A textile research institute needs a skin friction test rig: a motor turns a cloth-covered roller on a volunteer's forearm while brain activity is recorded, and the rig measures torque and contact force to give the friction coefficient. The arm rests on a table beside the operator, who sets the force by hand; the height must then stay put. Fabrics are changed often, so this must be quick. The moving parts behind the roller should be guarded but visible.

The rig stands free on the table in a dry laboratory. No mains voltage may reach it. The controller, with its 24 V supply, current limit and stop button, is a separate box.

A small firm builds the rig to order. It is a middle-priced instrument: money goes into measuring, not into tooling or appearance. The firm has sawing, milling, turning, grinding, sheet metal, welding, plastics work and 3D printing in house or nearby, and buys in castings, profiles, cutting, coating, electronics and catalogue parts.

| Need | Target or limit |
|---|---|
| Number | 1 a year |
| Contact force | 0.5 to 5 N |
| Friction coefficient | up to 1.5 |
| Error of the coefficient at 5 N | 5% at most |
| Cloth speed | up to 300 mm/s, both ways |
| Cloth | 1.5 mm thick, at least 45 mm wide |
| Skin height above the table | 40 to 300 mm |
| Cloth centre ahead of all standing parts | 50 mm at least |
| Accidental push down on the cloth | 20 N, no damage |
| Sideways push at the top without tipping | 8 N |
| Length x width x height, without leads | 700 x 260 x 600 mm |
| Mass without controller | 8 kg |
| Supply | 24 V DC, 20 W |
| Cloth change | 3 minutes, one tool |

The designer's answer:

**1. What the forces ask**

I take a 38 mm roller, 41 mm over the cloth. At 5 N and a coefficient of 1.5 it needs 5 × 1.5 × 20.5 = 154 N mm. A cloth speed of 300 mm/s is 140 rpm, so the roller takes about 2.3 W. The forces are small. The hard part is to measure them at the end of an overhanging shaft, and to survive 20 N there.

**2. Measure torque in the shaft, not at the motor**

Motor current would be the cheapest torque signal, but it includes the friction of the 25:1 gear. I put a 0.5 N m rotary torque sensor between gearmotor and roller. Only two small bearings then lie between sensor and skin. They have shields, not rubbing seals, whose drag would read as friction.

The controller limits torque to 0.2 N m continuous and 0.4 N m peak. The gearmotor gives 0.5 N m, and the couplings take 1 N m. The motor is a suppressed 24 V brushed unit with an encoder.

**3. Let the load cell feel only the vertical force**

A 20 N S-beam cell carries the bearing holder. The cloth centre lies 90.5 mm ahead of the cell, so 5 N would bend it with 450 N mm. Two level leaves of 0.3 mm 301 spring steel, 22.3 mm apart, take this moment instead. In the 20 N accident each carries 20 × 90.5 / 22.3 = 81 N, or at most 81 / (13.1 × 0.3) = 21 MPa at the row of screw and pin holes. Bending by the 0.07 mm stroke adds 3 × 193 000 × 0.3 × 0.07 / 31² = 13 MPa. One leaf is compressed. Even if the holder could sway freely, it would buckle only at about π² × 193 000 × 0.054 / 31² = 107 N, and cell and stops hold the holder.

The leaves' free length is 31 mm, and the pair has a stiffness of about 8 N/mm. The front coupling may add 5. The cell has 200 N/mm, so it sees 200 / 213 = 94% of the load, and calibration covers the rest.

Set screws 0.07 mm above and below the floating unit stop an overload when the cell reads 200 × 0.07 = 14 N off its rest. The bridge over the cell floats on its screws, and a picked shim fills the gap. Tightening the cell therefore doesn't bend the leaves.

**4. Keep three shafts in line**

Sensor and motor are screwed down while the spindle floats with its holder, so rigid couplings would take load from the cell. I use double disc couplings with packs 22 mm apart: 1 degree at each pack allows 0.4 mm of offset. Channels and dowels in the floor place the supports, and critical heights are held to 0.04 mm.

The spindle is 8 mm 303 steel in two 688 bearings 35 mm apart. Its weakest place is the collar's pin hole: 20 N × 65 mm / 29 mm³ = 45 MPa. A wave spring preloads the bearings with 20 N.

**5. Raise the head by a self-locking screw**

A counterweighted slide is quick, but balancing the 3.3 kg moving mass would bring the rig to about 9.9 kg. I choose a Tr10x2 screw with a hand wheel. Its 4 degree lead angle is below the friction angle of about 9 degrees, so the head stays where it is left. A brass thumb screw locks the journal as well.

Raising 36 N, the moving weight with a margin, takes about 60 N mm for thread and thrust face, or 2.4 N at the 25 mm crank; guide friction comes on top. The price is 150 turns for the full 300 mm.

Four dry guide blocks run on a twin rail, 71 mm apart in height. With the weight about 50 mm from the screw and a friction of 0.2, a carriage with a span below 2 × 0.2 × 50 = 20 mm would stick on the way down and follow the nut in jerks.

**6. Leave the table free under the head**

A wide base under the head is simple, but with 18 mm of base and feet the lowest cloth surface would be 47.5 mm up, above the 40 mm asked. I put an 80 x 16 slotted profile under the column only. A cross profile behind the head leads to a 16 x 16 outrigger on the far side. The head comes down between them to 4 mm above the table, and the cloth to 33.5 mm.

With its foot screws loose, the column can slide 100 mm rearward for set-up. Further back than 5 mm the head stands over the cross plate, and the lowest cloth surface rises to 50.5 mm. The working position is therefore the forward one.

**7. Change the cloth at the front**

The cloth is taped round the roller with a butt seam, since a lap would knock at every turn. One M4 screw, reached through the hollow roller, holds it on the spindle; a cross pin in a slit drives it.

Behind the roller, its neck, the spindle and the collar would turn in the open over the 34 mm up to the front pane. A fixed guard over all of this would stand 34.5 mm from the cloth centre, not the 50 mm asked. I glue a smooth, clear sleeve to the neck instead, which comes off with the roller. It ends in the hole of a clear front guard, screwed to the head's floor, with 1.5 mm of room all round.

**Making**

- One rig a year pays for no tooling. Plates, supports and load-unit blocks are milled from 6061-T6. Mating seats are cut in one set-up where their alignment matters.
- Outrigger, foot angle and socket bracket are sawn from 6063-T6 stock; the leaf clamps from 6061-T6 flat bar.
- The cross plate, the 3 mm acrylic lid and front guard and the 5 mm panes are laser-cut. The panes are then tapped in their edges, so they must be thick enough for M2.5.
- The leaves are laser-cut from hard strip, and their pin holes reamed.
- Roller, acrylic neck sleeve, spindle, collar, thrust ring, bushes, hand wheel, handle and lock screw are turned; the spindle is ground last.
- Head floor and spacer plate are pocketed to a 3 mm skin, because their weight overhangs; 2 mm remain where the motor support's channel crosses a floor pocket.
- Bought: profiles, rail, guide blocks, lead screw and nut, gearmotor, torque sensor, load cell, couplings, bearings and plugs.

**Cables**

The cell gives only 10 mV at full load, so an amplifier board on the head's floor raises the signal before it passes the motor. Torque cable, motor cable and load lead leave in loops that pay out as the head rises.

**Assembly and service**

1. Draw base, cross profile and outrigger together on a flat table; add feet and cross plate.
2. Build the column: lower block, rail, carriage, screw, upper block, wheel. Bolt it to the base.
3. Build the spindle in its holder, with leaves and load cell.
4. Build the drive line on the head's floor from the front, screwing each unit down before the next.
5. Add near wall, uprights and shim. Screw the bridge to the cell first, then to the uprights. Fit the far wall and the spacer plate.
6. Hang the head on the carriage, clamp the hubs, set the overload screws by the cell's reading, and fit the cover and the front guard.
7. Fit the roller; calibrate with weights at the cloth centre.

For service, the torque sensor's plug is unscrewed; two side screws then release the cover.

**Check against the brief**

- Number: met; no made piece needs a mould or die.
- Contact force: 5 N met; the stops touch only at 14 N, and the head's 32 N keeps it down on its screw. At 0.5 N and a coefficient of 0.3 the torque is only 3 N mm, 0.6% of the sensor's range; to be tested.
- Coefficient of 1.5: met, 154 of 200 N mm.
- Error of 5%: to be tested. Bearing drag must be measured in air and subtracted.
- Speed: 300 mm/s at the motor's rated 140 rpm, both ways, but with no margin; to be tested under load.
- Cloth: met, 53 mm wide and 1.5 mm thick.
- Skin height: met in the working position, 33.5 to 333.5 mm.
- Free space: met in the working position, 56.5 mm to the base's end cap.
- Push of 20 N: the spindle holds, with 45 MPa, or 135 MPa at a notch factor of 3, against at least 190 MPa at yield. The leaves hold, with 21 + 13 = 34 MPa against over 700 MPa for hard 301, and 81 N against 107 N in buckling. The cell should see at most 25 N of its safe 30 N, an estimate to be tested.
- Tipping: met by estimate. The weakest direction is away from the head: 65 N × 82 mm / 521 mm = 10 N.
- Size: met, 621 x 227 x 521 mm.
- Mass: met by estimate. The pieces add up to about 6.6 kg.
- Supply: met, 24 V × 0.5 A for the motor and about 3 W for sensors and encoder, 15 W in all.
- No mains: met at the rig, whose leads carry 24 V at most; the separate controller must have a medical supply.
- Cloth change: one key; the time is to be tested.
- Height stays put: met, by the self-locking screw and its lock.
- Guard: met. The cover encloses the drive line, the front guard closes the head's front, and the clear sleeve covers neck, spindle and collar up to it. The slot between front guard and front pane is 4 mm wide. The guard's screw heads end 0.2 mm behind the base's end cap, which keeps the 56.5 mm free.
- Price: not costed.

Weak spots remain. The couplings must be ordered for 0.4 mm of offset at no more than 5 N/mm, or the cell's share falls. Turning the crank dips the roller by an estimated 0.06 mm, so the force is read with the hand off. The motor's electrical noise beside the brain recording is untested, and must be measured with the recorder running before release.

design.py (build123d, millimetres) builds the pieces and their assembly, and ends with product, the parts list, where each made piece names the folder of its shop programs. Part 1 of 2:

FILE: design.py
"""Skin friction test rig: a motor turns a cloth-covered roller on a forearm, and torque and normal load are measured.

x runs along the roller toward the motor from the rail's middle, y from the rail's back toward the head, z up from the table.
"""

import math

from build123d import *


# ---- Fasteners
PITCH = {2.5: 0.45, 3: 0.5, 4: 0.7, 5: 0.8, 6: 1.0}  # ISO 261 coarse
CLEAR = {2.5: 2.9, 3: 3.4, 4: 4.5, 5: 5.5, 6: 6.6}  # ISO 273 medium
SINK = {3: (6, 3.2), 4: (8, 4.2), 5: (10, 5.4)}  # counterbores for ISO 4762: diameter, depth
CSK_D = 6.8  # countersink for ISO 10642 M3
TAP_DEPTH = {2.5: 10, 3: 9, 4: 10.5, 5: 13, 6: 15}
SET_L = 8  # ISO 4026 M4
DOWEL_D, DOWEL_L, DOWEL_SUNK = 4, 10, 6  # ISO 2338 m6, pressed to the end of an H7 hole
REAM_SHORT = 0.5  # the drill goes so much deeper than the reamer
DOWEL_PLAY = 0.03  # in the piece that is set over a pin
WASHER_T = {4: 0.8, 6: 1.6}  # ISO 7089
LEAD_IN, EDGE = 0.5, 0.3
PLATE_R, SPACER_R, SILL_R = 1, 3, 3

# ---- Base: slot 8 system profile, 80 x 16
FOOT_D, FOOT_H, FOOT_Y = 12, 2, 31
BASE_W, BASE_H, BASE_R = 80, 16, 3
BASE_L, BASE_FRONT = 525, -155
BASE_Y = -7
SLOT_PITCH, SLOT_W, SLOT_ROOM, SLOT_LIP, SLOT_DEPTH = 40, 8, 20, 4.5, 12.5
SIDE_GROOVE_Z = 11.5
CORE_VOID, CAP_T, CAP_PEG, CAP_GRIP = (15, 11, 2), 3, 6, 0.08  # caps over the sawn ends
DECK = FOOT_H + BASE_H
SLOT_Y = [BASE_Y - SLOT_PITCH / 2, BASE_Y + SLOT_PITCH / 2]
CROSS_W, CROSS_T, CROSS_X, CROSS_END = 80, 3, 195, 37
BASE_SIDE = BASE_Y + BASE_W / 2
CROSS_PROFILE_L, TIE_L, TIE_TAP = 125, 150, 14  # profile under the cross plate and its two M6 tie screws
OUTRIGGER_L, OUTRIGGER_W, OUTRIGGER_BOLTS = 370, 16, 60
OUTRIGGER_X, OUTRIGGER_Y = CROSS_X + CROSS_W / 2 - OUTRIGGER_L / 2, BASE_SIDE + CROSS_PROFILE_L + OUTRIGGER_W / 2
TIE_X = [CROSS_X - SLOT_PITCH / 2, CROSS_X + SLOT_PITCH / 2]
OUTRIGGER_POINTS = [(CROSS_X + s * OUTRIGGER_BOLTS / 2, OUTRIGGER_Y) for s in (-1, 1)]
CROSS_NEAR, CROSS_FAR = BASE_Y - CROSS_END, OUTRIGGER_Y + 10  # far end of the cross plate
CROSS_L, CROSS_Y = CROSS_FAR - CROSS_NEAR, (CROSS_FAR + CROSS_NEAR) / 2
ANGLE_LEG, ANGLE_T, ANGLE_BOLTS = 40, 3, 60
BRACKET_W, BRACKET_X, BRACKET_Y, BRACKET_HOLES = 30, 185, 135, 16
BRACKET_POINTS = [(TIE_X[1], BRACKET_Y + s * BRACKET_HOLES / 2) for s in (-1, 1)]  # the nuts lie in the cross profile's slot
SOCKET_HOLE, SOCKET_Z = 16.5, 25  # M16 panel socket

# ---- Column: twin rail with 10 mm tracks at 74, DIN 103 Tr10x2 lead screw
BLOCK_W, BLOCK_D, BLOCK_H, TRACK_SCREW_Z = 108, 29, 22, 18
BLOCK_POCKET = 8
BOLT_SPAN = 94
TRACK_D, TRACK_SPAN, TRACK_Y, RAIL_BACK = 10, 74, 9, 70
WEB_T, CHANNEL_W, CHANNEL_T, RAIL_PLAY = 5.5, 36, 3, 0.2
TRAVEL = 300
LIFTED = 33
CARRIAGE_W, CARRIAGE_H, CARRIAGE_T, SPACER_T = 107, 100, 6, 10
RAIL_L = TRAVEL + CARRIAGE_H + 2 * BLOCK_POCKET
RAIL_Z = DECK + BLOCK_H - BLOCK_POCKET
COLUMN_TOP = DECK + 2 * BLOCK_H + TRAVEL + CARRIAGE_H
CARRIAGE_Z = DECK + BLOCK_H + LIFTED + CARRIAGE_H / 2
GUIDE_L, GUIDE_W, GUIDE_TOP, GUIDE_BACK, GUIDE_HOLES, GUIDE_SEAT = 29, 26, 18, 1.5, 16, 5
GUIDE_Z = (CARRIAGE_H - GUIDE_L) / 2
LINER_D, LINER_PLAY, LINER_PIP = 12, 0.08, 3
LEAD_D, LEAD_PITCH, LEAD_Y, JOURNAL_D, END_PLAY = 10, 2, 11, 6, 0.6
BUSH_D, BUSH_L, BUSH_FLANGE_D, BUSH_FLANGE_T, BUSH_RECESS = 8, 6, 12, 1.5, 14
BUSH_FIT = BUSH_D + 0.03  # H7/s6; the lead screw's shoulder also keeps the flange down
LEAD_L = RAIL_L - 2 * BUSH_FLANGE_T - END_PLAY
LEAD_Z = RAIL_Z + BUSH_FLANGE_T
NUT_W, NUT_D, NUT_H, NUT_SCREWS = 32, 14, 24, 22
WHEEL_D, WHEEL_T, HUB_D, HUB_H, WHEEL_GAP, FLAT = 70, 10, 20, 12, 1, 0.5
HANDLE_D, HANDLE_L, HANDLE_FOOT, CRANK_R = 16, 36, 11, 25
PIVOT_D, PIVOT_L = 6, 25  # ISO 7379 shoulder screw, on which the handle turns
HANDLE_BORE, HANDLE_SINK, HANDLE_SEAT = PIVOT_D + 0.2, 11, PIVOT_L - 0.5
HUB_R, WHEEL_EDGE, HANDLE_TIP, HANDLE_R = 1, 1.5, 12, 2
WHEEL_Z = COLUMN_TOP + WHEEL_GAP
KNOB_D, KNOB_H, LOCK_L, LOCK_Z, LOCK_NECK, LOCK_TIP = 16, 8, 40, 5, 4.5, 1  # the knob stands 8 outside the wheel's rim
LOCK_D, LOCK_STEM, LOCK_THREAD = 6, 8, 11
LOCK_START = LOCK_TIP + (LOCK_D - LOCK_NECK) / 2

# ---- Head; its places count from the roller axis at the rail's middle
HEAD_L, WALL_T, NEAR_H, FAR_H, FLOOR_W, FLOOR_T = 300, 6, 64, 55, 68, 12
INNER = 31  # roller axis to the near wall
AXIS_H = 38  # roller axis over the floor
AXIS_DROP = 36  # roller axis under the carriage's middle
AXIS_Y = GUIDE_TOP + CARRIAGE_T + SPACER_T + WALL_T + INNER
AXIS_Z = CARRIAGE_Z - AXIS_DROP
UNDER = -AXIS_H - FLOOR_T
REGISTER, REGISTER_PLAY = 1, 0.1  # channels across the floor set the drive line's supports square, and a dowel in each sets them in line
POCKET_SKIN, POCKET_R = 3, 7  # pockets keep the overhanging head light
FLOOR_POCKETS = [(-69, 0, 38, 38), (21, 3, 38, 58), (96, 3, 68, 58)]  # x, y, length, width
SPACER_POCKET = (0, 12, 76, 64)
SEAT_H = AXIS_H + REGISTER
FAR = FLOOR_W - INNER
WALL_SCREWS = [-135, -45, 45, 135]
HANGERS = [(x, z) for x in (-32, 32) for z in (-7, 7)]  # spacer to near wall
FRONT_HOLES, FRONT_HOLE_Z = [-12, 24], 8  # M4 holes in the floor's front face, for the front guard
FRAME_X, FRAME_L, FRAME_HOLES, UPRIGHT_T, BRIDGE_T = -122, 30, 16, 8, 5
SILL_W, SILL_H, SILL_HOLES, STOP_W, STOP_H = 45, 10, 38, 28, 20
STOP_GAP, LOW_STOP_L, UP_STOP_L = 0.07, 16, 25  # overload screws, each set to touch when the 20 N cell reads 14 N off its rest
HOLDER_X, HOLDER_L, HOLDER_W, HOLDER_H, BOSS_D, BOSS_L = -142, 36, 24, 22, 21, 4
BEARING_D, BEARING_W, SPINDLE_D = 16, 5, 8  # 688
BEARING_SEAT = BEARING_D - 0.01  # transition fit: a tighter seat would add drag
SNAP_D, SNAP_BORE, SNAP_T, SNAP_GAP, SNAP_GROOVE = 16.8, 13.6, 1, 5, 1.1  # snap ring SB 16 behind each bearing
SNAP_GROOVES = [BEARING_W - BOSS_L + SNAP_T - SNAP_GROOVE, HOLDER_L - BEARING_W - SNAP_T]
CLAMP_L, CLAMP_T, LEAF_T, LEAF_HOLES, RELIEF = 10, 3, 0.3, 18, 1
LEAF_PIN_D, LEAF_PIN_L, LEAF_PIN_SUNK, LEAF_PINS = 2, 6, 2.5, 10  # ISO 2338 m6, two at each end of a leaf
LEAF_PIN_FIT, LEAF_PIN_ROOM, LEAF_PIN_CLEAR = LEAF_PIN_D + DOWEL_PLAY, 4, 2.4
LEAF_HOLDS = 16  # two tooling holes hold a leaf flat while its pin holes are reamed
LEAF_PIN_Y = [-LEAF_PINS / 2, LEAF_PINS / 2]
BAR_X, BAR_SCREW_Z, ANCHOR_BORE = -96, -26, 11  # cross bar and leaf anchor
PAD_X = HOLDER_X + CLAMP_L / 2
LEAF_X, LEAF_SPAN = (PAD_X + BAR_X) / 2, BAR_X - PAD_X
LEAF_TOP = HOLDER_H / 2 + LEAF_T
YOKE_L, YOKE_T, UP_STOP_X, UP_STOP_Y = 35, 5, -112, -8
CELL_X, CELL_L, CELL_W, CELL_H, CELL_END = -124, 18, 7, 22, 6
NEST, NEST_R, NEST_DEPTH = (CELL_L + 4, CELL_W + REGISTER_PLAY), 2, 1  # pockets in yoke and bridge clock the cell's two ends
SHIM_T = 0.5  # DIN 988, picked from 0 to 1 to fill the gap over the cell with the leaves straight
CELL_SINK, BRIDGE_HOLE = (7, 2), 3.8  # the bridge floats 0.4 on its screws, to wherever the cell stands
YOKE_TOP = LEAF_TOP + YOKE_T
CELL_Z = YOKE_TOP - NEST_DEPTH
BRIDGE_Z = CELL_Z + CELL_H - NEST_DEPTH
SENSOR_X, SENSOR_L, SENSOR_W, SENSOR_H, SENSOR_END = -22, 52, 28, 58, 11
SENSOR_COVER, SENSOR_LID, SENSOR_SCREW_IN, SENSOR_SCREW_D = 2, 3, 3.5, 4
SENSOR_TOP = SENSOR_H - SENSOR_W / 2
RISER_L, RISER_W, RISER_LIP, RISER_HOLES = 42, 34, 2, (30, 18)
RISER_H = SEAT_H - SENSOR_W / 2
COUPLING_D, COUPLING_L, COUPLING_HUB = 20, 38, 7
DISC_SPAN, COUPLING_WAIST, COUPLING_BORE = 22, 15, 10  # 1 degree at each disc pack takes 0.4 of offset
COUPLING_OFF = SENSOR_L / 2 + SENSOR_END - COUPLING_HUB + COUPLING_L / 2
PLUG_D, PLUG_L, SHELL_L, SOCKET_H, SOCKET_THREAD = 18, 69, 33, 3, 6  # IEC 61076-2-106 M16
MOTOR_D, MOTOR_L, MOTOR_CAP_D, MOTOR_CAP_L = 42, 128, 45, 15
MOTOR_X, MOTOR_PILOT, MOTOR_PCD, MOTOR_SHAFT_L = 58, 25, 35, 20  # face of a 42 mm planetary gear
MOTOR_HOLE = MOTOR_PCD * math.cos(math.radians(45))
MOTOR_LEAD = (-6, -10)
MOTOR_PLUG_AT, MOTOR_PLUG_L = (360, -160, PLUG_D / 2), 60  # lies on the table
SLEEVE_D, SLEEVE_AT, SLEEVE_WAY = 15, (240, -38, DECK + 12), (0.85, -0.5, -0.12)
SLEEVE_END = (345, -88, SLEEVE_D / 2)
LOAD_PLUG_D, LOAD_PLUG_L = 10, 40  # IEC 61076-2-104 M8
LOAD_PLUG_AT = (350, -185, LOAD_PLUG_D / 2)
BULKHEAD_T, BULKHEAD_SCREWS = 8, 30
BULKHEAD_SLIDE, DOWEL_SLOT_H, DOWEL_SLOT_R = 12, 6, 1.5  # it slides forward over its dowel as the motor's shaft enters the coupling
FAR_L, FAR_SCREWS = HEAD_L / 2 + MOTOR_X, WALL_SCREWS[:3]  # the far wall ends with the cover
LEAD_HOLE, GROMMET_D = (23, -22), 10  # the load lead's JST PH plug passes
BULKHEAD_X = MOTOR_X - BULKHEAD_T / 2
COVER_X, COVER_Z, PANE_T, LID_T, LID_OVER, LID_HOLE = -146, 45, 5, 3, 1.5, 22
COVER_L = MOTOR_X - COVER_X
NEAR_PANE_H, FAR_PANE_H, ARCH_W, ARCH_H = COVER_Z - UNDER - NEAR_H, 55, 30, 8
LID_SIDE_X, LID_FRONT_Y = [41, COVER_L - 41], [-20, 20]
LID_SCREWS = [(x, s * (INNER + PANE_T / 2)) for x in LID_SIDE_X for s in (-1, 1)] + [(PANE_T / 2, y) for y in LID_FRONT_Y]
COVER_SCREW_X, COVER_SCREW_Z = [FRAME_X - 10, BULKHEAD_X], 12
PANE_MARGIN = 11  # the far pane runs on two hole diameters past its rear screw
FAR_PANE_L = COVER_SCREW_X[1] + PANE_MARGIN - COVER_X
GUARD_X, GUARD_W, GUARD_H, GUARD_HOLE = -HEAD_L / 2 - LID_T, FLOOR_W + WALL_T, 76, 29  # its screw heads stay behind the base's end cap
BOARD_X, BOARD_L, BOARD_W, BOARD_T, BOARD_HOLES, BOARD_LIFT = -68, 38, 56, 1.6, (30, 48), 4
CELL_PLUG, LEAD_PLUG, BOARD_PLUG_H = (-8, 14), (8, 14), 8  # JST PH
BOARD_TOP = -AXIS_H + BOARD_LIFT + BOARD_T
CLIP_X, CLIP_Y, CLIP_REACH, CLIP_T, CLIP_R = 142, -8, 7, 2, 3
BAR_CLIP_Y = 26  # keeps the cell lead off the holder and the coupling

# ---- Spindle and roller
ROLLER_X, ROLLER_D, ROLLER_L, NECK_D, NECK_L = -248, 38, 68, 22, 14
NECK_SLEEVE_D, NECK_SLEEVE_L = 26, 1 - HEAD_L / 2 - ROLLER_X - ROLLER_L  # ends 1 behind the front guard
MOUTH_D, FUNNEL_D, FUNNEL_L, RIM_CHAMFER, SLIT_L = 26, 32, 8, 2, 10
SLIT_W = 2.5  # an ISO 8752 pin of 2 is 2.3 to 2.4 across where it stands free
MOUTH_L, ROLLER_WEB, ROLLER_WASHER_T, SPINDLE_TAP = 58, 4, 0.5, 8
CLOTH_T, CLOTH_W, CLOTH_START, CLOTH_WRAP = 1.5, 53, 7, 359
CLOTH_X = ROLLER_X + CLOTH_START + CLOTH_W / 2
PIN_D, PIN_L = 2, 20
PIN_X = ROLLER_X + ROLLER_L + NECK_L - SLIT_L / 2
SPINDLE_X = ROLLER_X + MOUTH_L + ROLLER_WEB
SPINDLE_L = SENSOR_X - COUPLING_OFF - COUPLING_L / 2 + COUPLING_HUB - SPINDLE_X
SPINDLE_FIT = SPINDLE_D - 0.01
COLLAR_D, COLLAR_L, NOSE_D, NOSE_L = 18, 6, 10.5, 0.5
COLLAR_X = HOLDER_X - BOSS_L - NOSE_L - COLLAR_L
COLLAR_PIN_X, COLLAR_PIN_L = COLLAR_X + COLLAR_L / 2, 16  # from this pin to the clip's groove sets the wave spring's height
RING_D, RING_BORE, RING_L, WAVE_GAP, GROOVE_D, GROOVE_W = 15, 8.2, 1.5, 1.5, 7, 0.95  # groove for DIN 6799 7
GROOVE_X = HOLDER_X + HOLDER_L + RING_L + WAVE_GAP

UP, DOWN, FRONT, REAR, NEAR, AWAY = (0, 0, 1), (0, 0, -1), (-1, 0, 0), (1, 0, 0), (0, -1, 0), (0, 1, 0)
ON_FLOOR = (Align.CENTER, Align.CENTER, Align.MIN)
FROM_BACK = (Align.CENTER, Align.MIN, Align.MIN)
FROM_FRONT = (Align.MIN, Align.CENTER, Align.MIN)


def grid(dx, dy, x=0, y=0):
    """The corners of a dx by dy pattern about x, y."""
    return [(x + i * dx / 2, y + j * dy / 2) for j in (-1, 1) for i in (-1, 1)]


def seat(way, *point):
    """The place at a point of a face that looks that way."""
    return Plane(origin=point, x_dir=AWAY if way[0] else REAR, z_dir=way).location


def drilled(d, way, points, depth=None):
    """Plain holes into a face, through or to a depth."""
    with Locations(*[seat(way, *p) for p in points]):
        if depth:
            Cylinder(d / 2, depth, align=(Align.CENTER, Align.CENTER, Align.MAX), mode=Mode.SUBTRACT)
        else:
            Hole(d / 2)


def tapped(m, way, points, depth=None):
    """Blind threads, with the tap drill three pitches deeper."""
    depth = depth or TAP_DEPTH[m]
    drilled(m, way, points, depth)
    drilled(m - PITCH[m], way, points, depth + 3 * PITCH[m])


def counterbored(m, way, points):
    with Locations(*[seat(way, *p) for p in points]):
        CounterBoreHole(CLEAR[m] / 2, SINK[m][0] / 2, SINK[m][1])


def countersunk(d, mouth, way, points):
    with Locations(*[seat(way, *p) for p in points]):
        CounterSinkHole(d / 2, mouth / 2, counter_sink_angle=90)


def pocketed(z, x, y, length, width, radius, depth):
    """A pocket with round corners in a level face, upward or, with a negative depth, downward."""
    with BuildSketch(Plane.XY.offset(z)) as outline:
        with Locations((x, y)):
            RectangleRounded(length, width, radius)
    extrude(outline.sketch, depth, mode=Mode.SUBTRACT)


def half_section(*corners):
    """The (radius, z) outline of a turned piece."""
    with BuildSketch(Plane.XZ) as outline:
        Polygon(*corners, align=None)
    return outline.sketch


def rims(builder, d):
    """The round edges of one diameter, from the lowest to the highest."""
    return builder.edges().filter_by(GeomType.CIRCLE).filter_by(lambda e: abs(e.radius - d / 2) < 1e-3).sort_by(Axis.Z)


# ---- Base

def base_section():
    floor, lip = BASE_H - SLOT_DEPTH, BASE_H - SLOT_LIP
    side = [(SLOT_W / 2 + 0.5, BASE_H), (SLOT_W / 2, BASE_H - 0.5), (SLOT_W / 2, lip),
            (SLOT_ROOM / 2, lip), (SLOT_ROOM / 2, floor + 4), (SLOT_ROOM / 2 - 4, floor)]
    with BuildSketch(Plane.YZ) as section:
        RectangleRounded(BASE_W, BASE_H, BASE_R, align=(Align.CENTER, Align.MIN))
        with GridLocations(SLOT_PITCH, 0, 2, 1):
            Polygon(*[(-y, z) for y, z in side], *side[::-1], align=None, mode=Mode.SUBTRACT)
        with Locations((-BASE_W / 2, SIDE_GROOVE_Z), (BASE_W / 2, SIDE_GROOVE_Z)):
            Circle(0.6, mode=Mode.SUBTRACT)
        with Locations((0, BASE_H / 2)):  # void
            RectangleRounded(*CORE_VOID, mode=Mode.SUBTRACT)
    return section.sketch


def make_base_profile():
    with BuildPart() as base:
        extrude(base_section(), BASE_L, dir=REAR)
        drilled(6, AWAY, [(x - BASE_FRONT, BASE_W / 2, BASE_H / 2) for x in TIE_X], TIE_TAP)  # M6 through the far flank
    return base.part


def make_cross_profile():
    """It lies under the cross plate; the tie screws run through its slots and clamp it between base and outrigger."""
    with BuildPart() as profile:
        extrude(base_section(), CROSS_PROFILE_L, dir=REAR)
    return profile.part


def make_outrigger():
    """The base frame's far leg; the head comes down between it and the base profile."""
    with BuildPart() as bar:
        Box(OUTRIGGER_L, OUTRIGGER_W, BASE_H, align=ON_FLOOR)
        drilled(CLEAR[6], AWAY, [(x - OUTRIGGER_X, OUTRIGGER_W / 2, BASE_H / 2) for x in TIE_X])
        drilled(6, UP, [(x - OUTRIGGER_X, 0, BASE_H) for x, _ in OUTRIGGER_POINTS])  # M6
    return bar.part


def make_cross_plate():
    with BuildPart() as plate:
        with BuildSketch():
            RectangleRounded(CROSS_W, CROSS_L, PLATE_R)
        extrude(amount=CROSS_T)
        drilled(CLEAR[6], UP, [(x - CROSS_X, y - CROSS_Y, CROSS_T) for x, y in grid(SLOT_PITCH, SLOT_PITCH, CROSS_X, BASE_Y) + OUTRIGGER_POINTS])
        drilled(CLEAR[4], UP, [(x - CROSS_X, y - CROSS_Y, CROSS_T) for x, y in BRACKET_POINTS])
    return plate.part


def angle_section():
    with BuildSketch(Plane.YZ) as section:
        Rectangle(ANGLE_LEG, ANGLE_T, align=Align.MIN)
        Rectangle(ANGLE_T, ANGLE_LEG, align=Align.MIN)
    return section.sketch


def make_foot_angle():
    with BuildPart() as angle:
        extrude(angle_section(), BLOCK_W / 2, both=True)
        drilled(CLEAR[6], NEAR, [(s * BOLT_SPAN / 2, 0, BLOCK_H / 2) for s in (-1, 1)])
        drilled(CLEAR[6], DOWN, [(s * ANGLE_BOLTS / 2, -SLOT_Y[0], 0) for s in (-1, 1)])
    return angle.part


def make_socket_bracket():
    with BuildPart() as bracket:
        extrude(angle_section(), BRACKET_W / 2, both=True)
        drilled(SOCKET_HOLE, NEAR, [(0, 0, SOCKET_Z)])
        drilled(CLEAR[4], DOWN, [(y - BRACKET_Y, x - BRACKET_X, 0) for x, y in BRACKET_POINTS])
    return bracket.part


# ---- Column

def rail_section():
    side = [(RAIL_BACK / 2, 0), (RAIL_BACK / 2, TRACK_Y), (RAIL_BACK / 2 - 5, WEB_T), (CHANNEL_W / 2 + 3, WEB_T), (CHANNEL_W / 2, CHANNEL_T)]
    with BuildSketch() as section:
        Polygon(*side, *[(-x, y) for x, y in side[::-1]], align=None)
        fillet(section.vertices().group_by(Axis.Y)[0], 0.5)
        with Locations((-TRACK_SPAN / 2, TRACK_Y), (TRACK_SPAN / 2, TRACK_Y)):
            Circle(TRACK_D / 2)
    return section.sketch


def make_rail():
    with BuildPart() as rail:
        extrude(rail_section(), RAIL_L, dir=UP)
        for way, z in ((DOWN, 0), (UP, RAIL_L)):
            tapped(5, way, [(s * TRACK_SPAN / 2, TRACK_Y, z) for s in (-1, 1)])
    return rail.part


def make_end_block():
    with BuildPart() as block:
        Box(BLOCK_W, BLOCK_D, BLOCK_H, align=FROM_BACK)
        with BuildSketch(Plane.XY.offset(BLOCK_H)):
            Rectangle(RAIL_BACK + 2 * RAIL_PLAY, TRACK_Y, align=(Align.CENTER, Align.MIN))
            with Locations((-TRACK_SPAN / 2, TRACK_Y), (TRACK_SPAN / 2, TRACK_Y)):
                Circle(TRACK_D / 2 + RAIL_PLAY)
            with Locations((0, LEAD_Y)):
                Circle(BUSH_RECESS / 2)
        extrude(amount=-BLOCK_POCKET, mode=Mode.SUBTRACT)
        countersunk(BUSH_D, BUSH_D + 2 * LEAD_IN, UP, [(0, LEAD_Y, BLOCK_H - BLOCK_POCKET)])
        counterbored(5, DOWN, [(s * TRACK_SPAN / 2, TRACK_Y, 0) for s in (-1, 1)])
        tapped(6, NEAR, [(s * BOLT_SPAN / 2, 0, BLOCK_H / 2) for s in (-1, 1)])
        drilled(LOCK_D, NEAR, [(0, 0, LOCK_Z)], LEAD_Y)  # M6 for the lock screw; it stays empty in the lower block
        for way in (FRONT, REAR):  # M4 for the set screws on the tracks
            drilled(4, way, [(way[0] * BLOCK_W / 2, TRACK_Y, TRACK_SCREW_Z)], (BLOCK_W - TRACK_SPAN) / 2)
    return block.part


def make_bush():
    with BuildPart() as bush:
        revolve(half_section((JOURNAL_D / 2, -BUSH_L), (BUSH_FIT / 2, -BUSH_L), (BUSH_FIT / 2, 0), (BUSH_FLANGE_D / 2, 0),
                             (BUSH_FLANGE_D / 2, BUSH_FLANGE_T), (JOURNAL_D / 2, BUSH_FLANGE_T)), Axis.Z)
        chamfer(rims(bush, JOURNAL_D) + rims(bush, BUSH_FIT)[:1], EDGE)
    return bush.part


def make_hand_wheel():
    top = HUB_H + WHEEL_T
    with BuildPart() as wheel:
        revolve(half_section((JOURNAL_D / 2, 0), (HUB_D / 2, 0), (HUB_D / 2, HUB_H), (WHEEL_D / 2, HUB_H), (WHEEL_D / 2, top), (JOURNAL_D / 2, top)), Axis.Z)
        fillet(rims(wheel, HUB_D)[-1], HUB_R)
        chamfer(rims(wheel, WHEEL_D), WHEEL_EDGE)
        chamfer(rims(wheel, JOURNAL_D) + rims(wheel, HUB_D)[:1], LEAD_IN)
        drilled(5, UP, [(CRANK_R, 0, top)])  # M5 for the handle
        drilled(4, NEAR, [(0, -HUB_D / 2, HUB_H / 2)], HUB_D / 2)  # M4 for the set screw
    return wheel.part


def make_handle():
    with BuildPart() as handle:
        revolve(half_section((0, 0), (HANDLE_TIP / 2, 0), (HANDLE_D / 2, HANDLE_FOOT), (HANDLE_D / 2, HANDLE_L), (0, HANDLE_L)), Axis.Z)
        fillet(rims(handle, HANDLE_D)[-1], HANDLE_R)
        with Locations((0, 0, HANDLE_L)):
            CounterBoreHole(HANDLE_BORE / 2, HANDLE_SINK / 2, HANDLE_L - HANDLE_SEAT)
    return handle.part


def make_lock_screw():
    neck, crest, shoulder = LOCK_NECK / 2, LOCK_D / 2, LOCK_THREAD - LOCK_L
    with BuildPart() as screw:  # M6 with a relief and a dog point; the knob is knurled
        revolve(half_section((0, -LOCK_L), (neck, -LOCK_L), (neck, LOCK_TIP - LOCK_L), (crest, LOCK_START - LOCK_L), (crest, shoulder - 2),
                             (neck, shoulder - 2), (neck, shoulder), (LOCK_STEM / 2, shoulder), (LOCK_STEM / 2, 0),
                             (KNOB_D / 2, 0), (KNOB_D / 2, KNOB_H), (0, KNOB_H)), Axis.Z)
        chamfer(rims(screw, KNOB_D) + rims(screw, LOCK_STEM)[:1], LEAD_IN)
    return screw.part


# ---- Carriage

def make_carriage_plate():
    with BuildPart() as plate:
        with BuildSketch():
            RectangleRounded(CARRIAGE_W, CARRIAGE_H, PLATE_R)
        extrude(amount=CARRIAGE_T)
        drilled(6, UP, [(x, y, CARRIAGE_T) for x, y in grid(BOLT_SPAN, 2 * GUIDE_Z - GUIDE_HOLES)])  # M6
        drilled(CLEAR[6], UP, [(x, y, CARRIAGE_T) for x, y in grid(BOLT_SPAN, 2 * GUIDE_Z + GUIDE_HOLES)])
        counterbored(4, UP, [(s * NUT_SCREWS / 2, 0, CARRIAGE_T) for s in (-1, 1)])
    return plate.part


def make_lead_nut():
    with BuildPart() as nut:
        Box(NUT_W, NUT_D, NUT_H)
        Hole(LEAD_D / 2)
        drilled(4, AWAY, [(s * NUT_SCREWS / 2, NUT_D / 2, 0) for s in (-1, 1)])  # M4
    return nut.part


def make_spacer_plate():
    with BuildPart() as plate:
        with BuildSketch():
            RectangleRounded(CARRIAGE_W, CARRIAGE_H, SPACER_R)
        extrude(amount=SPACER_T)
        drilled(6, UP, [(x, y, SPACER_T) for x, y in grid(BOLT_SPAN, 2 * GUIDE_Z + GUIDE_HOLES)])  # M6
        drilled(SINK[4][0], UP, [(x, y, SPACER_T) for x, y in grid(BOLT_SPAN, 2 * GUIDE_Z - GUIDE_HOLES)], 2)  # room for screw tips
        counterbored(4, UP, [(x, z - AXIS_DROP, SPACER_T) for x, z in HANGERS])
        pocketed(SPACER_T, *SPACER_POCKET, POCKET_R, POCKET_SKIN - SPACER_T)
    return plate.part


# ---- Head

def make_near_wall():
    with BuildPart() as wall:
        Box(HEAD_L, WALL_T, NEAR_H, align=FROM_BACK)
        fillet(wall.edges().filter_by(Axis.Y), PLATE_R)
        counterbored(4, NEAR, [(x, 0, FLOOR_T / 2) for x in WALL_SCREWS])
        drilled(CLEAR[5], NEAR, [(BAR_X, 0, BAR_SCREW_Z - UNDER)])
        drilled(4, NEAR, [(x, 0, z - UNDER) for x, z in HANGERS])  # M4
    return wall.part


def make_far_wall():
    with BuildPart() as wall:
        with Locations((-HEAD_L / 2, 0, 0)):
            Box(FAR_L, WALL_T, FAR_H, align=Align.MIN)
        fillet(wall.edges().filter_by(Axis.Y), PLATE_R)
        counterbored(4, AWAY, [(x, WALL_T, FLOOR_T / 2) for x in FAR_SCREWS])
    return wall.part


UPRIGHT_POINTS = grid(FRAME_HOLES, 2 * INNER - UPRIGHT_T, FRAME_X)
SILL_POINTS = grid(FRAME_HOLES, SILL_HOLES, FRAME_X)
STANDING_POINTS = [(x, s * BULKHEAD_SCREWS / 2) for x in (BAR_X, BULKHEAD_X) for s in (-1, 1)]
RISER_POINTS = grid(*RISER_HOLES, SENSOR_X)
BOARD_POINTS = grid(*BOARD_HOLES, BOARD_X)
CHANNELS = [(x, w + REGISTER_PLAY) for x, w in ((FRAME_X, FRAME_L), (SENSOR_X, RISER_L), (BAR_X, CLAMP_L))]
CHANNELS += [(BULKHEAD_X + BULKHEAD_SLIDE / 2, BULKHEAD_T + BULKHEAD_SLIDE)]
DOWEL_X = [BAR_X, SENSOR_X, BULKHEAD_X]


def make_head_floor():
    with BuildPart() as floor:
        with Locations((0, -INNER, 0)):
            Box(HEAD_L, FLOOR_W, FLOOR_T, align=FROM_BACK)
        for x, width in CHANNELS:
            with Locations((x, -INNER, FLOOR_T - REGISTER)):
                Box(width, FLOOR_W, REGISTER, align=FROM_BACK, mode=Mode.SUBTRACT)
        for pocket in FLOOR_POCKETS:
            pocketed(0, *pocket, POCKET_R, FLOOR_T - POCKET_SKIN)
        drilled(DOWEL_D, UP, [(x, 0, FLOOR_T - REGISTER) for x in DOWEL_X], DOWEL_SUNK + REAM_SHORT)
        for way, y, screws in ((NEAR, -INNER, WALL_SCREWS), (AWAY, FAR, FAR_SCREWS)):
            tapped(4, way, [(x, y, FLOOR_T / 2) for x in screws])
        tapped(4, FRONT, [(-HEAD_L / 2, y, FRONT_HOLE_Z) for y in FRONT_HOLES], 7)
        counterbored(3, DOWN, [(x, y, 0) for x, y in UPRIGHT_POINTS])
        counterbored(4, DOWN, [(x, y, 0) for x, y in STANDING_POINTS + RISER_POINTS])
        drilled(3, DOWN, [(x, y, 0) for x, y in SILL_POINTS + BOARD_POINTS + [(CLIP_X, CLIP_Y)]])  # M3
        drilled(CLEAR[4], DOWN, [(LEAF_X, 0, 0)])  # the key reaches the lower overload screw
    return floor.part


def make_upright():
    height = SEAT_H + BRIDGE_Z
    with BuildPart() as upright:
        Box(FRAME_L, UPRIGHT_T, height, align=ON_FLOOR)
        for way, z in ((DOWN, 0), (UP, height)):
            tapped(3, way, [(s * FRAME_HOLES / 2, 0, z) for s in (-1, 1)])
        drilled(4, AWAY, [(COVER_SCREW_X[0] - FRAME_X, UPRIGHT_T / 2, SEAT_H + COVER_SCREW_Z)])  # M4
    return upright.part


def make_bridge():
    with BuildPart() as bridge:
        Box(FRAME_L, 2 * INNER, BRIDGE_T, align=ON_FLOOR)
        pocketed(0, CELL_X - FRAME_X, 0, *NEST, NEST_R, NEST_DEPTH + SHIM_T)
        drilled(BRIDGE_HOLE, UP, [(x - FRAME_X, y, BRIDGE_T) for x, y in UPRIGHT_POINTS])
        with Locations((CELL_X - FRAME_X, 0, BRIDGE_T)):
            CounterBoreHole(BRIDGE_HOLE / 2, CELL_SINK[0] / 2, CELL_SINK[1])
        drilled(4, UP, [(UP_STOP_X - FRAME_X, UP_STOP_Y, BRIDGE_T)])  # M4
    return bridge.part


def make_overload_stop():
    with BuildPart() as stop:
        with BuildSketch():
            RectangleRounded(FRAME_L, SILL_W, SILL_R)
        extrude(amount=SILL_H)
        Box(FRAME_L, STOP_W, STOP_H, align=ON_FLOOR)
        drilled(CLEAR[3], UP, [(x - FRAME_X, y, SILL_H) for x, y in SILL_POINTS])
        drilled(3, UP, [(LEAF_X - FRAME_X, 0, STOP_H)])  # M3
        drilled(CLEAR[4], DOWN, [(LEAF_X - FRAME_X, 0, 0)], SILL_H)
    return stop.part


def make_bearing_holder():
    """It floats on the two guide leaves and hangs from the load cell."""
    with BuildPart() as holder:
        Box(HOLDER_L, HOLDER_W, HOLDER_H - 2 * RELIEF, align=(Align.MIN, Align.CENTER, Align.CENTER))
        Box(CLAMP_L, HOLDER_W, HOLDER_H, align=(Align.MIN, Align.CENTER, Align.CENTER))
        with BuildSketch(Plane.YZ):
            Circle(BOSS_D / 2)
        extrude(amount=-BOSS_L)
        for way, x in ((FRONT, -BOSS_L), (REAR, HOLDER_L)):
            countersunk(BEARING_SEAT, BEARING_D + 2 * LEAD_IN, way, [(x, 0, 0)])
        with BuildSketch(*[Plane.YZ.offset(x) for x in SNAP_GROOVES]):
            Circle(SNAP_D / 2)
        extrude(amount=SNAP_GROOVE, mode=Mode.SUBTRACT)
        for way in (UP, DOWN):
            tapped(3, way, [(CLAMP_L / 2, s * LEAF_HOLES / 2, way[2] * HOLDER_H / 2) for s in (-1, 1)], 5.5)
            drilled(LEAF_PIN_D, way, [(CLAMP_L / 2, y, way[2] * HOLDER_H / 2) for y in LEAF_PIN_Y], LEAF_PIN_SUNK + REAM_SHORT)
    return holder.part


def make_guide_leaf():
    """The pair takes the roller's overhang and the friction force. Its 8 N/mm and the coupling's 5 leave 94% of the upright load to the cell's 200."""
    with BuildPart() as leaf:
        with BuildSketch():
            RectangleRounded(LEAF_SPAN + CLAMP_L, HOLDER_W, 1)
            Circle(3, mode=Mode.SUBTRACT)
            with GridLocations(LEAF_SPAN, LEAF_HOLES, 2, 2):
                Circle(CLEAR[3] / 2, mode=Mode.SUBTRACT)
            with GridLocations(LEAF_HOLDS, 0, 2, 1):
                Circle(CLEAR[3] / 2, mode=Mode.SUBTRACT)
            with GridLocations(LEAF_SPAN, LEAF_PINS, 2, 2):
                Circle(LEAF_PIN_FIT / 2, mode=Mode.SUBTRACT)
        extrude(amount=LEAF_T)
    return leaf.part


def make_leaf_clamp():
    with BuildPart() as clamp:
        Box(CLAMP_L, HOLDER_W, CLAMP_T, align=ON_FLOOR)
        drilled(CLEAR[3], UP, [(0, s * LEAF_HOLES / 2, CLAMP_T) for s in (-1, 1)])
        drilled(LEAF_PIN_CLEAR, UP, [(0, y, CLAMP_T) for y in LEAF_PIN_Y])
    return clamp.part


def make_leaf_anchor():
    with BuildPart() as anchor:
        Box(CLAMP_L, HOLDER_W, HOLDER_H)
        drilled(ANCHOR_BORE, REAR, [(CLAMP_L / 2, 0, 0)])
        drilled(CLEAR[3], UP, [(0, s * LEAF_HOLES / 2, HOLDER_H / 2) for s in (-1, 1)])
        for way in (UP, DOWN):
            drilled(LEAF_PIN_D, way, [(0, y, way[2] * HOLDER_H / 2) for y in LEAF_PIN_Y], LEAF_PIN_SUNK + REAM_SHORT)
    return anchor.part


def make_cross_bar():
    height = SEAT_H - LEAF_TOP
    with BuildPart() as bar:
        Box(CLAMP_L, 2 * INNER, height, align=ON_FLOOR)
        tapped(3, UP, [(0, y, height) for y in (-LEAF_HOLES / 2, LEAF_HOLES / 2, BAR_CLIP_Y)])
        tapped(4, DOWN, [(0, s * BULKHEAD_SCREWS / 2, 0) for s in (-1, 1)])
        tapped(5, NEAR, [(0, -INNER, SEAT_H + BAR_SCREW_Z)], 8)
        drilled(DOWEL_D + DOWEL_PLAY, UP, [(0, 0, height)])
        drilled(LEAF_PIN_FIT, UP, [(0, y, height) for y in LEAF_PIN_Y], LEAF_PIN_ROOM)
    return bar.part


def make_yoke():
    """It clamps the upper leaf and reaches back over it to the load cell."""
    with BuildPart() as yoke:
        Box(YOKE_L, HOLDER_W, YOKE_T, align=FROM_FRONT)
        with Locations((CLAMP_L, 0, 0)):
            Box(YOKE_L, HOLDER_W, RELIEF, align=FROM_FRONT, mode=Mode.SUBTRACT)
        drilled(CLEAR[3], DOWN, [(CLAMP_L / 2, s * LEAF_HOLES / 2, 0) for s in (-1, 1)])
        countersunk(CLEAR[3], CSK_D, DOWN, [(CELL_X - HOLDER_X, 0, RELIEF)])
        drilled(LEAF_PIN_FIT, DOWN, [(CLAMP_L / 2, y, 0) for y in LEAF_PIN_Y], LEAF_PIN_ROOM)
        pocketed(YOKE_T, CELL_X - HOLDER_X, 0, *NEST, NEST_R, -NEST_DEPTH)
    return yoke.part


def make_sensor_riser():
    """The sensor slides between its two lips into the front coupling."""
    with BuildPart() as riser:
        Box(RISER_L, RISER_W, RISER_H + RISER_LIP, align=ON_FLOOR)
        with Locations((0, 0, RISER_H)):
            Box(RISER_L, SENSOR_W + REGISTER_PLAY, RISER_LIP, align=ON_FLOOR, mode=Mode.SUBTRACT)
        drilled(CLEAR[4], DOWN, [(x, y, 0) for x, y in grid(*RISER_HOLES)])
        drilled(DOWEL_D + DOWEL_PLAY, DOWN, [(0, 0, 0)])
    return riser.part


def make_motor_bulkhead():
    face = BULKHEAD_T / 2
    with BuildPart() as bulkhead:
        with Locations((0, 0, -SEAT_H)):
            Box(BULKHEAD_T, 2 * INNER, SEAT_H + SENSOR_TOP, align=ON_FLOOR)
        with BuildSketch(Plane.YZ):
            with Locations((0, -SEAT_H)):
                RectangleRounded(DOWEL_D + DOWEL_PLAY, 2 * DOWEL_SLOT_H, DOWEL_SLOT_R)
        extrude(amount=face, both=True, mode=Mode.SUBTRACT)
        countersunk(MOTOR_PILOT, MOTOR_PILOT + 2 * LEAD_IN, REAR, [(face, 0, 0)])
        drilled(CLEAR[4], REAR, [(face, y, z) for y, z in grid(MOTOR_HOLE, MOTOR_HOLE)])
        drilled(GROMMET_D, REAR, [(face, *LEAD_HOLE)])
        tapped(4, DOWN, [(0, s * BULKHEAD_SCREWS / 2, -SEAT_H) for s in (-1, 1)])
        tapped(4, AWAY, [(0, INNER, COVER_SCREW_Z)])
    return bulkhead.part


def make_amplifier_board():
    with BuildPart() as board:
        with BuildSketch():
            Rectangle(BOARD_L, BOARD_W)
            with GridLocations(*BOARD_HOLES, 2, 2):
                Circle(3.2 / 2, mode=Mode.SUBTRACT)
        extrude(amount=BOARD_T)
    return board.part


# ---- Clear cover; each pane lies flat, with its top edge on y = 0

def make_lid():
    with BuildPart() as lid:
        with BuildSketch():
            with Locations((COVER_L / 2, 0)):
                RectangleRounded(COVER_L + LID_OVER, 2 * (INNER + PANE_T) + LID_OVER, PLATE_R)
            with Locations((SENSOR_X - COVER_X, 0)):
                Circle(LID_HOLE / 2, mode=Mode.SUBTRACT)
            with Locations(*LID_SCREWS):
                Circle(CLEAR[2.5] / 2, mode=Mode.SUBTRACT)
        extrude(amount=LID_T)
    return lid.part


def make_near_pane():
    with BuildPart() as pane:
        Box(COVER_L, NEAR_PANE_H, PANE_T, align=(Align.MIN, Align.MAX, Align.MIN))
        tapped(2.5, AWAY, [(x, 0, PANE_T / 2) for x in LID_SIDE_X])
    return pane.part


def make_far_pane():
    with BuildPart() as pane:
        Box(FAR_PANE_L, FAR_PANE_H, PANE_T, align=(Align.MIN, Align.MAX, Align.MIN))
        tapped(2.5, AWAY, [(x, 0, PANE_T / 2) for x in LID_SIDE_X])
        drilled(CLEAR[5], UP, [(x - COVER_X, COVER_SCREW_Z - COVER_Z, PANE_T) for x in COVER_SCREW_X])  # oversize: acrylic grows with heat
    return pane.part


def make_front_pane():
    with BuildPart() as pane:
        with BuildSketch():
            Rectangle(2 * INNER - 0.4, NEAR_PANE_H, align=(Align.CENTER, Align.MAX))
            with Locations((0, -NEAR_PANE_H)):
                RectangleRounded(ARCH_W, 2 * ARCH_H, 4, mode=Mode.SUBTRACT)
        extrude(amount=PANE_T)
        tapped(2.5, AWAY, [(y, 0, PANE_T / 2) for y in LID_FRONT_Y])
    return pane.part


def make_front_guard():
    """It closes the head's front below the cover, about the roller axis; the neck sleeve turns in its hole."""
    with BuildPart() as guard:
        with BuildSketch():
            with Locations(((FAR - INNER) / 2, UNDER)):
                RectangleRounded(GUARD_W, GUARD_H, PLATE_R, align=(Align.CENTER, Align.MIN))
            Circle(GUARD_HOLE / 2, mode=Mode.SUBTRACT)
            with Locations(*[(y, UNDER + FRONT_HOLE_Z) for y in FRONT_HOLES]):
                Circle(CLEAR[4] / 2, mode=Mode.SUBTRACT)
        extrude(amount=LID_T)
    return guard.part


# ---- Spindle and roller; each stands on its front end

def make_spindle():
    with BuildPart() as spindle:
        Cylinder(SPINDLE_FIT / 2, SPINDLE_L, align=ON_FLOOR)
        chamfer(rims(spindle, SPINDLE_FIT), LEAD_IN)
        with BuildSketch(Plane.XY.offset(GROOVE_X - SPINDLE_X)):
            Circle(SPINDLE_D)
            Circle(GROOVE_D / 2, mode=Mode.SUBTRACT)
        extrude(amount=GROOVE_W, mode=Mode.SUBTRACT)
        tapped(4, DOWN, [(0, 0, 0)], SPINDLE_TAP)
        drilled(PIN_D, REAR, [(SPINDLE_D / 2, 0, x - SPINDLE_X) for x in (PIN_X, COLLAR_PIN_X)])
    return spindle.part


def make_collar():
    with BuildPart() as collar:
        Cylinder(COLLAR_D / 2, COLLAR_L, align=ON_FLOOR)
        Cylinder(NOSE_D / 2, COLLAR_L + NOSE_L, align=ON_FLOOR)
        countersunk(SPINDLE_D, SPINDLE_D + 2 * LEAD_IN, DOWN, [(0, 0, 0)])
        chamfer(rims(collar, COLLAR_D), LEAD_IN)
        drilled(PIN_D, REAR, [(COLLAR_D / 2, 0, COLLAR_L / 2)])
    return collar.part


def make_thrust_ring():
    with BuildPart() as ring:
        revolve(half_section((RING_BORE / 2, 0), (NOSE_D / 2, 0), (NOSE_D / 2, NOSE_L), (RING_D / 2, NOSE_L), (RING_D / 2, RING_L), (RING_BORE / 2, RING_L)), Axis.Z)
    return ring.part


def make_roller():
    """The slit takes the spindle's cross pin; a screw through the mouth clamps the web to the spindle's end."""
    end, web = ROLLER_L + NECK_L, MOUTH_L + ROLLER_WEB
    with BuildPart() as roller:
        revolve(half_section((MOUTH_D / 2, FUNNEL_L), (FUNNEL_D / 2, 0), (ROLLER_D / 2, 0), (ROLLER_D / 2, ROLLER_L), (NECK_D / 2, ROLLER_L), (NECK_D / 2, end),
                             (SPINDLE_D / 2, end), (SPINDLE_D / 2, web), (CLEAR[4] / 2, web), (CLEAR[4] / 2, MOUTH_L), (MOUTH_D / 2, MOUTH_L)), Axis.Z)
        chamfer(rims(roller, ROLLER_D)[0], RIM_CHAMFER)
        chamfer([rims(roller, d)[-1] for d in (ROLLER_D, NECK_D, SPINDLE_D)], LEAD_IN)
        with Locations((0, 0, end - SLIT_L)):
            Box(ROLLER_D, SLIT_W, SLIT_L, align=ON_FLOOR, mode=Mode.SUBTRACT)
    return roller.part


def make_neck_sleeve():
    """Smooth and clear, it turns with the roller and covers neck, cross pin, spindle and collar."""
    with BuildPart() as sleeve:
        Cylinder(NECK_SLEEVE_D / 2, NECK_SLEEVE_L, align=ON_FLOOR)
        Hole(NECK_D / 2)
        chamfer(rims(sleeve, NECK_SLEEVE_D), EDGE)
    return sleeve.part


def make_cloth_sample():
    inside, outside = ROLLER_D / 2, ROLLER_D / 2 + CLOTH_T
    with BuildPart() as cloth:  # on double-sided tape, with a butt seam: a hem or lap would knock at every turn
        revolve(half_section((inside, 0), (outside, 0), (outside, CLOTH_W), (inside, CLOTH_W)), Axis.Z, CLOTH_WRAP)
    return cloth.part


# ---- Bought units

def make_guide_block():
    """Die-cast block for a 10 mm track, about the track's axis."""
    out, back, hole = (CARRIAGE_W - TRACK_SPAN) / 2, GUIDE_BACK - TRACK_Y, (BOLT_SPAN - TRACK_SPAN) / 2
    with BuildPart() as block:
        with BuildSketch():
            with Locations((out, back)):
                RectangleRounded(GUIDE_W, GUIDE_TOP - GUIDE_BACK, 0.8, align=(Align.MAX, Align.MIN))
            Circle(LINER_D / 2, mode=Mode.SUBTRACT)
            Rectangle(GUIDE_W, GUIDE_W, align=Align.MAX, mode=Mode.SUBTRACT)
        extrude(amount=GUIDE_L / 2, both=True)
        with BuildSketch(seat(NEAR, hole, back, 0)):
            SlotCenterToCenter(GUIDE_HOLES, 10.8, rotation=90)
        extrude(amount=GUIDE_BACK - GUIDE_SEAT, mode=Mode.SUBTRACT)
        drilled(CLEAR[6], NEAR, [(hole, back, s * GUIDE_HOLES / 2) for s in (-1, 1)])
        drilled(LINER_PIP, AWAY, [(0, GUIDE_TOP - TRACK_Y, 0)], TRACK_D / 2)
    return block.part


def make_liner():
    with BuildPart() as liner:
        with BuildSketch():
            Circle(LINER_D / 2)
            Circle((TRACK_D + LINER_PLAY) / 2, mode=Mode.SUBTRACT)
            Rectangle(LINER_D, LINER_D, align=Align.MAX, mode=Mode.SUBTRACT)
        extrude(amount=GUIDE_L / 2, both=True)
        with Locations(seat(AWAY, 0, LINER_D / 2 - 0.5, 0)):
            Cylinder(LINER_PIP / 2, 2, align=ON_FLOOR)
    return liner.part


def make_lead_screw():
    journal, top = JOURNAL_D - 0.05, WHEEL_Z + HUB_H + WHEEL_T - 1 - LEAD_Z
    with BuildPart() as groove:  # one turn of the DIN 103 thread
        with BuildLine():
            Helix(LEAD_PITCH, LEAD_PITCH, LEAD_D / 2)
        sweep(half_section((3.75, -0.3), (5.25, -0.7), (5.25, 0.7), (3.75, 0.3)), is_frenet=True)
    with BuildPart() as screw:
        Cylinder(LEAD_D / 2, LEAD_L, align=ON_FLOOR)
        with Locations((0, 0, -10)):
            Cylinder(journal / 2, top + 10, align=ON_FLOOR)
        chamfer([rims(screw, journal)[0], rims(screw, journal)[-1]], LEAD_IN)
        with Locations((0, FLAT - JOURNAL_D / 2, WHEEL_Z + HUB_H / 2 - LEAD_Z)):
            Box(JOURNAL_D, 1, 8, align=(Align.CENTER, Align.MAX, Align.CENTER), mode=Mode.SUBTRACT)
        with Locations(*[(0, 0, k * LEAD_PITCH) for k in range(-1, int(LEAD_L / LEAD_PITCH) + 1)]):
            add(groove.part, mode=Mode.SUBTRACT)
    return screw.part


def make_load_cell():
    with BuildPart() as cell:
        with BuildSketch(Plane.XZ):
            with Locations((0, CELL_H / 2)):
                RectangleRounded(CELL_L, CELL_H, 1)
                with Locations((2, CELL_H / 2 - CELL_END - 0.4), (-2, CELL_END + 0.4 - CELL_H / 2)):
                    Rectangle(CELL_L - 4, 0.8, mode=Mode.SUBTRACT)
                SlotOverall(10, 3.6, mode=Mode.SUBTRACT)
        extrude(amount=CELL_W / 2, both=True)
        drilled(3, DOWN, [(0, 0, 0)], CELL_END)
        drilled(3, UP, [(0, 0, CELL_H)], CELL_END)
    return cell.part


def make_torque_sensor():
    across = SENSOR_W - 2 * SENSOR_SCREW_IN
    with BuildPart() as sensor:
        with Locations((0, 0, -SENSOR_W / 2)):
            Box(SENSOR_L, SENSOR_W, SENSOR_H, align=ON_FLOOR)
        chamfer(sensor.edges().filter_by(Axis.Z), 1)
        with BuildSketch(Plane.XY.offset(SENSOR_W / 2), Plane.XY.offset(SENSOR_TOP - SENSOR_LID)):  # seams under the electronics box and its lid
            Rectangle(SENSOR_L, SENSOR_W)
            RectangleRounded(SENSOR_L - 1, SENSOR_W - 1, 2, mode=Mode.SUBTRACT)
        extrude(amount=0.6, mode=Mode.SUBTRACT)
        with BuildSketch(Plane.YZ):  # bearing covers
            RectangleRounded(SENSOR_W - 1, SENSOR_W - 1, 2)
        extrude(amount=SENSOR_L / 2 + SENSOR_COVER, both=True)
        with Locations(*[seat(UP, x, y, SENSOR_TOP) for x, y in grid(SENSOR_L - 2 * SENSOR_SCREW_IN, across)],
                       *[seat(way, way[0] * (SENSOR_L / 2 + SENSOR_COVER), y, z) for way in (FRONT, REAR) for y, z in grid(across, across)]):
            Cone(SENSOR_SCREW_D / 2, SENSOR_SCREW_D / 2 - 0.4, 0.5, align=ON_FLOOR)  # slotted screws of lid and covers
            Box(SENSOR_SCREW_D - 1, 0.6, 1.2, mode=Mode.SUBTRACT)
        with Locations((0, 0, SENSOR_TOP)):
            Cylinder(10, SOCKET_H, align=ON_FLOOR)
            Cylinder(8, SOCKET_H + SOCKET_THREAD, align=ON_FLOOR)
        drilled(SPINDLE_D + 0.06, FRONT, [(-SENSOR_L / 2, 0, 0)])
        drilled(12.1, FRONT, [(-SENSOR_L / 2, 0, 0)], SENSOR_L)
        drilled(4, DOWN, [(x, y, -SENSOR_W / 2) for x, y in grid(*RISER_HOLES)], TAP_DEPTH[4])
    return sensor.part


def make_sensor_shaft():
    with BuildPart() as shaft:
        Cylinder(SPINDLE_D / 2, SENSOR_L + 2 * SENSOR_END)
        chamfer(rims(shaft, SPINDLE_D), LEAD_IN)
        Cylinder(6, SENSOR_L - 0.1)
    return shaft.part

def make_coupling():
    hub, pack = (COUPLING_L - COUPLING_HUB) / 2, DISC_SPAN / 2
    with BuildPart() as coupling:
        with Locations((0, 0, -hub), (0, 0, hub)):
            Cylinder(COUPLING_D / 2, COUPLING_HUB)
        Cylinder(COUPLING_WAIST / 2, DISC_SPAN - 2)  # spacer tube and its flanges
        with Locations((0, 0, 2.5 - pack), (0, 0, pack - 2.5)):
            Cylinder(COUPLING_D / 2, 3)
        chamfer(rims(coupling, COUPLING_D), EDGE)
        with Locations((0, 0, -pack), (0, 0, pack)):  # disc packs and their bolts
            Cylinder(COUPLING_D / 2 - 0.3, 0.6)
            with PolarLocations(7.3, 4, 45):
                Cylinder(2, 2)
        Hole(SPINDLE_D / 2)
        Cylinder(COUPLING_BORE / 2, COUPLING_L - 2 * COUPLING_HUB, mode=Mode.SUBTRACT)
        for z in (-hub, hub):  # slit and clamp screw of each hub
            with Locations((-COUPLING_D / 2, 0, z)):
                Box(COUPLING_D, 0.8, COUPLING_HUB, mode=Mode.SUBTRACT)
            with Locations(seat(AWAY, -6.5, 3.5, z)):
                Cylinder(2.6, COUPLING_D, align=ON_FLOOR, mode=Mode.SUBTRACT)
                Cylinder(2.25, 2.5, align=ON_FLOOR)
                Cylinder(1.25, 6, align=(Align.CENTER, Align.CENTER, Align.MAX))
    return coupling.part


def make_gearmotor():
    can, pilot = MOTOR_L - MOTOR_CAP_L, MOTOR_PILOT - 0.04
    with BuildPart() as motor:
        revolve(half_section((0, -2), (pilot / 2, -2), (pilot / 2, 0), (MOTOR_D / 2, 0), (MOTOR_D / 2, can), (MOTOR_CAP_D / 2, can),
                             (MOTOR_CAP_D / 2, MOTOR_L), (0, MOTOR_L)), Axis.Z)
        fillet(rims(motor, MOTOR_CAP_D)[-1], 3)
        chamfer([rims(motor, pilot)[0], rims(motor, MOTOR_D)[0]], LEAD_IN)
        with BuildSketch(Plane.XY.offset(45), Plane.XY.offset(73)):  # seams of gear and motor
            Circle(MOTOR_D)
            Circle(MOTOR_D / 2 - 0.5, mode=Mode.SUBTRACT)
        extrude(amount=0.8, mode=Mode.SUBTRACT)
        with Locations(Rot(0, 0, 140) * Pos(MOTOR_D / 2, 0, can - 2.5)):  # brush vent
            Box(7, MOTOR_D, 4, mode=Mode.SUBTRACT)
        with Locations((*MOTOR_LEAD, MOTOR_L)):  # cable grommet
            Cone(5, 4, 5, align=ON_FLOOR)
        drilled(SPINDLE_D + 0.06, DOWN, [(0, 0, -2)], 4)
        drilled(12.1, DOWN, [(0, 0, 2)], 16)
        drilled(4, DOWN, [(x, y, 0) for x, y in grid(MOTOR_HOLE, MOTOR_HOLE)], TAP_DEPTH[4])
    return motor.part


def make_motor_shaft():
    with BuildPart() as shaft:
        revolve(half_section((0, -MOTOR_SHAFT_L), (SPINDLE_D / 2, -MOTOR_SHAFT_L), (SPINDLE_D / 2, 2.05), (6, 2.05), (6, 17.95), (0, 17.95)), Axis.Z)
        chamfer(rims(shaft, SPINDLE_D)[0], LEAD_IN)
    return shaft.part


def make_sensor_plug():
    with BuildPart() as plug:
        Cylinder(PLUG_D / 2 - 0.5, SHELL_L, align=ON_FLOOR)
        for z, height in ((0, 3), (4, 9), (15, 3), (19, 8), (28, 5)):  # coupling ring and shell
            with Locations((0, 0, z)):
                Cylinder(PLUG_D / 2, height, align=ON_FLOOR)
        with BuildSketch(Plane.XY.offset(4)):  # knurl
            with PolarLocations(PLUG_D / 2, 24):
                Rectangle(0.6, 0.6, rotation=45)
        extrude(amount=9, mode=Mode.SUBTRACT)
        drilled(16, DOWN, [(0, 0, 0)], SOCKET_THREAD + 1)
    return plug.part


def make_plug_boot():
    with BuildPart() as boot:
        revolve(half_section((0, SHELL_L), (8.5, SHELL_L), (8.5, SHELL_L + 8), (6.5, SHELL_L + 11), (5, PLUG_L), (0, PLUG_L)), Axis.Z)
        fillet(rims(boot, 10)[-1], 1)
    return boot.part


def make_panel_socket():
    with BuildPart() as socket:
        revolve(half_section((0, -12), (8, -12), (8, 0), (10, 0), (10, SOCKET_H), (8, SOCKET_H), (8, SOCKET_H + SOCKET_THREAD), (0, SOCKET_H + SOCKET_THREAD)), Axis.Z)
        drilled(12, DOWN, [(0, 0, -12)], 6)
    return socket.part


def make_motor_plug():
    with BuildPart() as plug:
        revolve(half_section((0, 0), (8, 0), (PLUG_D / 2, 6), (PLUG_D / 2, 20), (8, 22), (8, 34), (PLUG_D / 2, 36), (PLUG_D / 2, MOTOR_PLUG_L), (0, MOTOR_PLUG_L)), Axis.Z)
        drilled(14, UP, [(0, 0, MOTOR_PLUG_L)], 8)
    return plug.part


def make_load_plug():
    r = LOAD_PLUG_D / 2
    with BuildPart() as plug:
        revolve(half_section((0, 0), (2.5, 0), (r, 12), (r, LOAD_PLUG_L - 8), (4, LOAD_PLUG_L - 8), (4, LOAD_PLUG_L), (0, LOAD_PLUG_L)), Axis.Z)
        drilled(6, UP, [(0, 0, LOAD_PLUG_L)], 6)
    return plug.part


def make_grommet():
    with BuildPart() as grommet:
        Cylinder(GROMMET_D / 2, BULKHEAD_T)
        with Locations(*[(0, 0, s * (BULKHEAD_T + 1.5) / 2) for s in (-1, 1)]):
            Cylinder(GROMMET_D / 2 + 1, 1.5)
        Hole(1.75)
    return grommet.part


def board_plug(pins):
    with BuildPart() as plug:
        Box(2 * pins + 1.9, 4.5, 6, align=ON_FLOOR)
        Box(2 * pins + 0.8, 3.6, BOARD_PLUG_H, align=ON_FLOOR)
    return plug.part


def make_cable_clip():
    with BuildPart() as clip:
        with BuildSketch(Plane.YZ):
            with Locations((CLIP_REACH, 0)):
                Rectangle(CLIP_REACH + 4, CLIP_T, align=(Align.MAX, Align.MIN))
            with Locations((CLIP_REACH, CLIP_R)):
                Circle(CLIP_R)
                Circle(1.5, mode=Mode.SUBTRACT)
        extrude(amount=4, both=True)
        Hole(CLEAR[3] / 2)
    return clip.part


def make_end_cap():
    with BuildPart() as cap:
        with BuildSketch():
            RectangleRounded(BASE_W, BASE_H, BASE_R)
        extrude(amount=CAP_T)
        fillet(cap.edges().group_by(Axis.Z)[-1], CAP_T / 2)
        with BuildSketch():
            RectangleRounded(*[size + CAP_GRIP for size in CORE_VOID])
        extrude(amount=-CAP_PEG)
    return cap.part


def make_slot_nut():
    """M6 nut for slot 8; z = 0 bears under the slot's lips."""
    side = [(3.8, 1.5), (3.8, 0), (6.8, 0), (6.8, -2.5), (3.5, -6)]
    with BuildPart() as nut:
        with BuildSketch(Plane.YZ):
            Polygon(*[(-y, z) for y, z in side], *side[::-1], align=None)
        extrude(amount=11, both=True)
        Hole(3)
    return nut.part


# ---- Standard parts

def hex_socket(flats, top, depth):
    with BuildSketch(Plane.XY.offset(top)) as hexagon:
        RegularPolygon(flats / 2, 6, major_radius=False)
    extrude(hexagon.sketch, -depth, mode=Mode.SUBTRACT)


def shank(m, length):
    return (0, -length), (0.39 * m, -length), (m / 2, 0.11 * m - length)


def cap_screw(m, length):
    head, key = {2.5: (4.5, 2), 3: (5.5, 2.5), 4: (7, 3), 5: (8.5, 4), 6: (10, 5)}[m]
    with BuildPart() as screw:
        revolve(half_section(*shank(m, length), (m / 2, 0), (head / 2, 0), (head / 2, 0.9 * m), (0.45 * head, m), (0, m)), Axis.Z)
        hex_socket(key, m, 0.55 * m)
    return screw.part
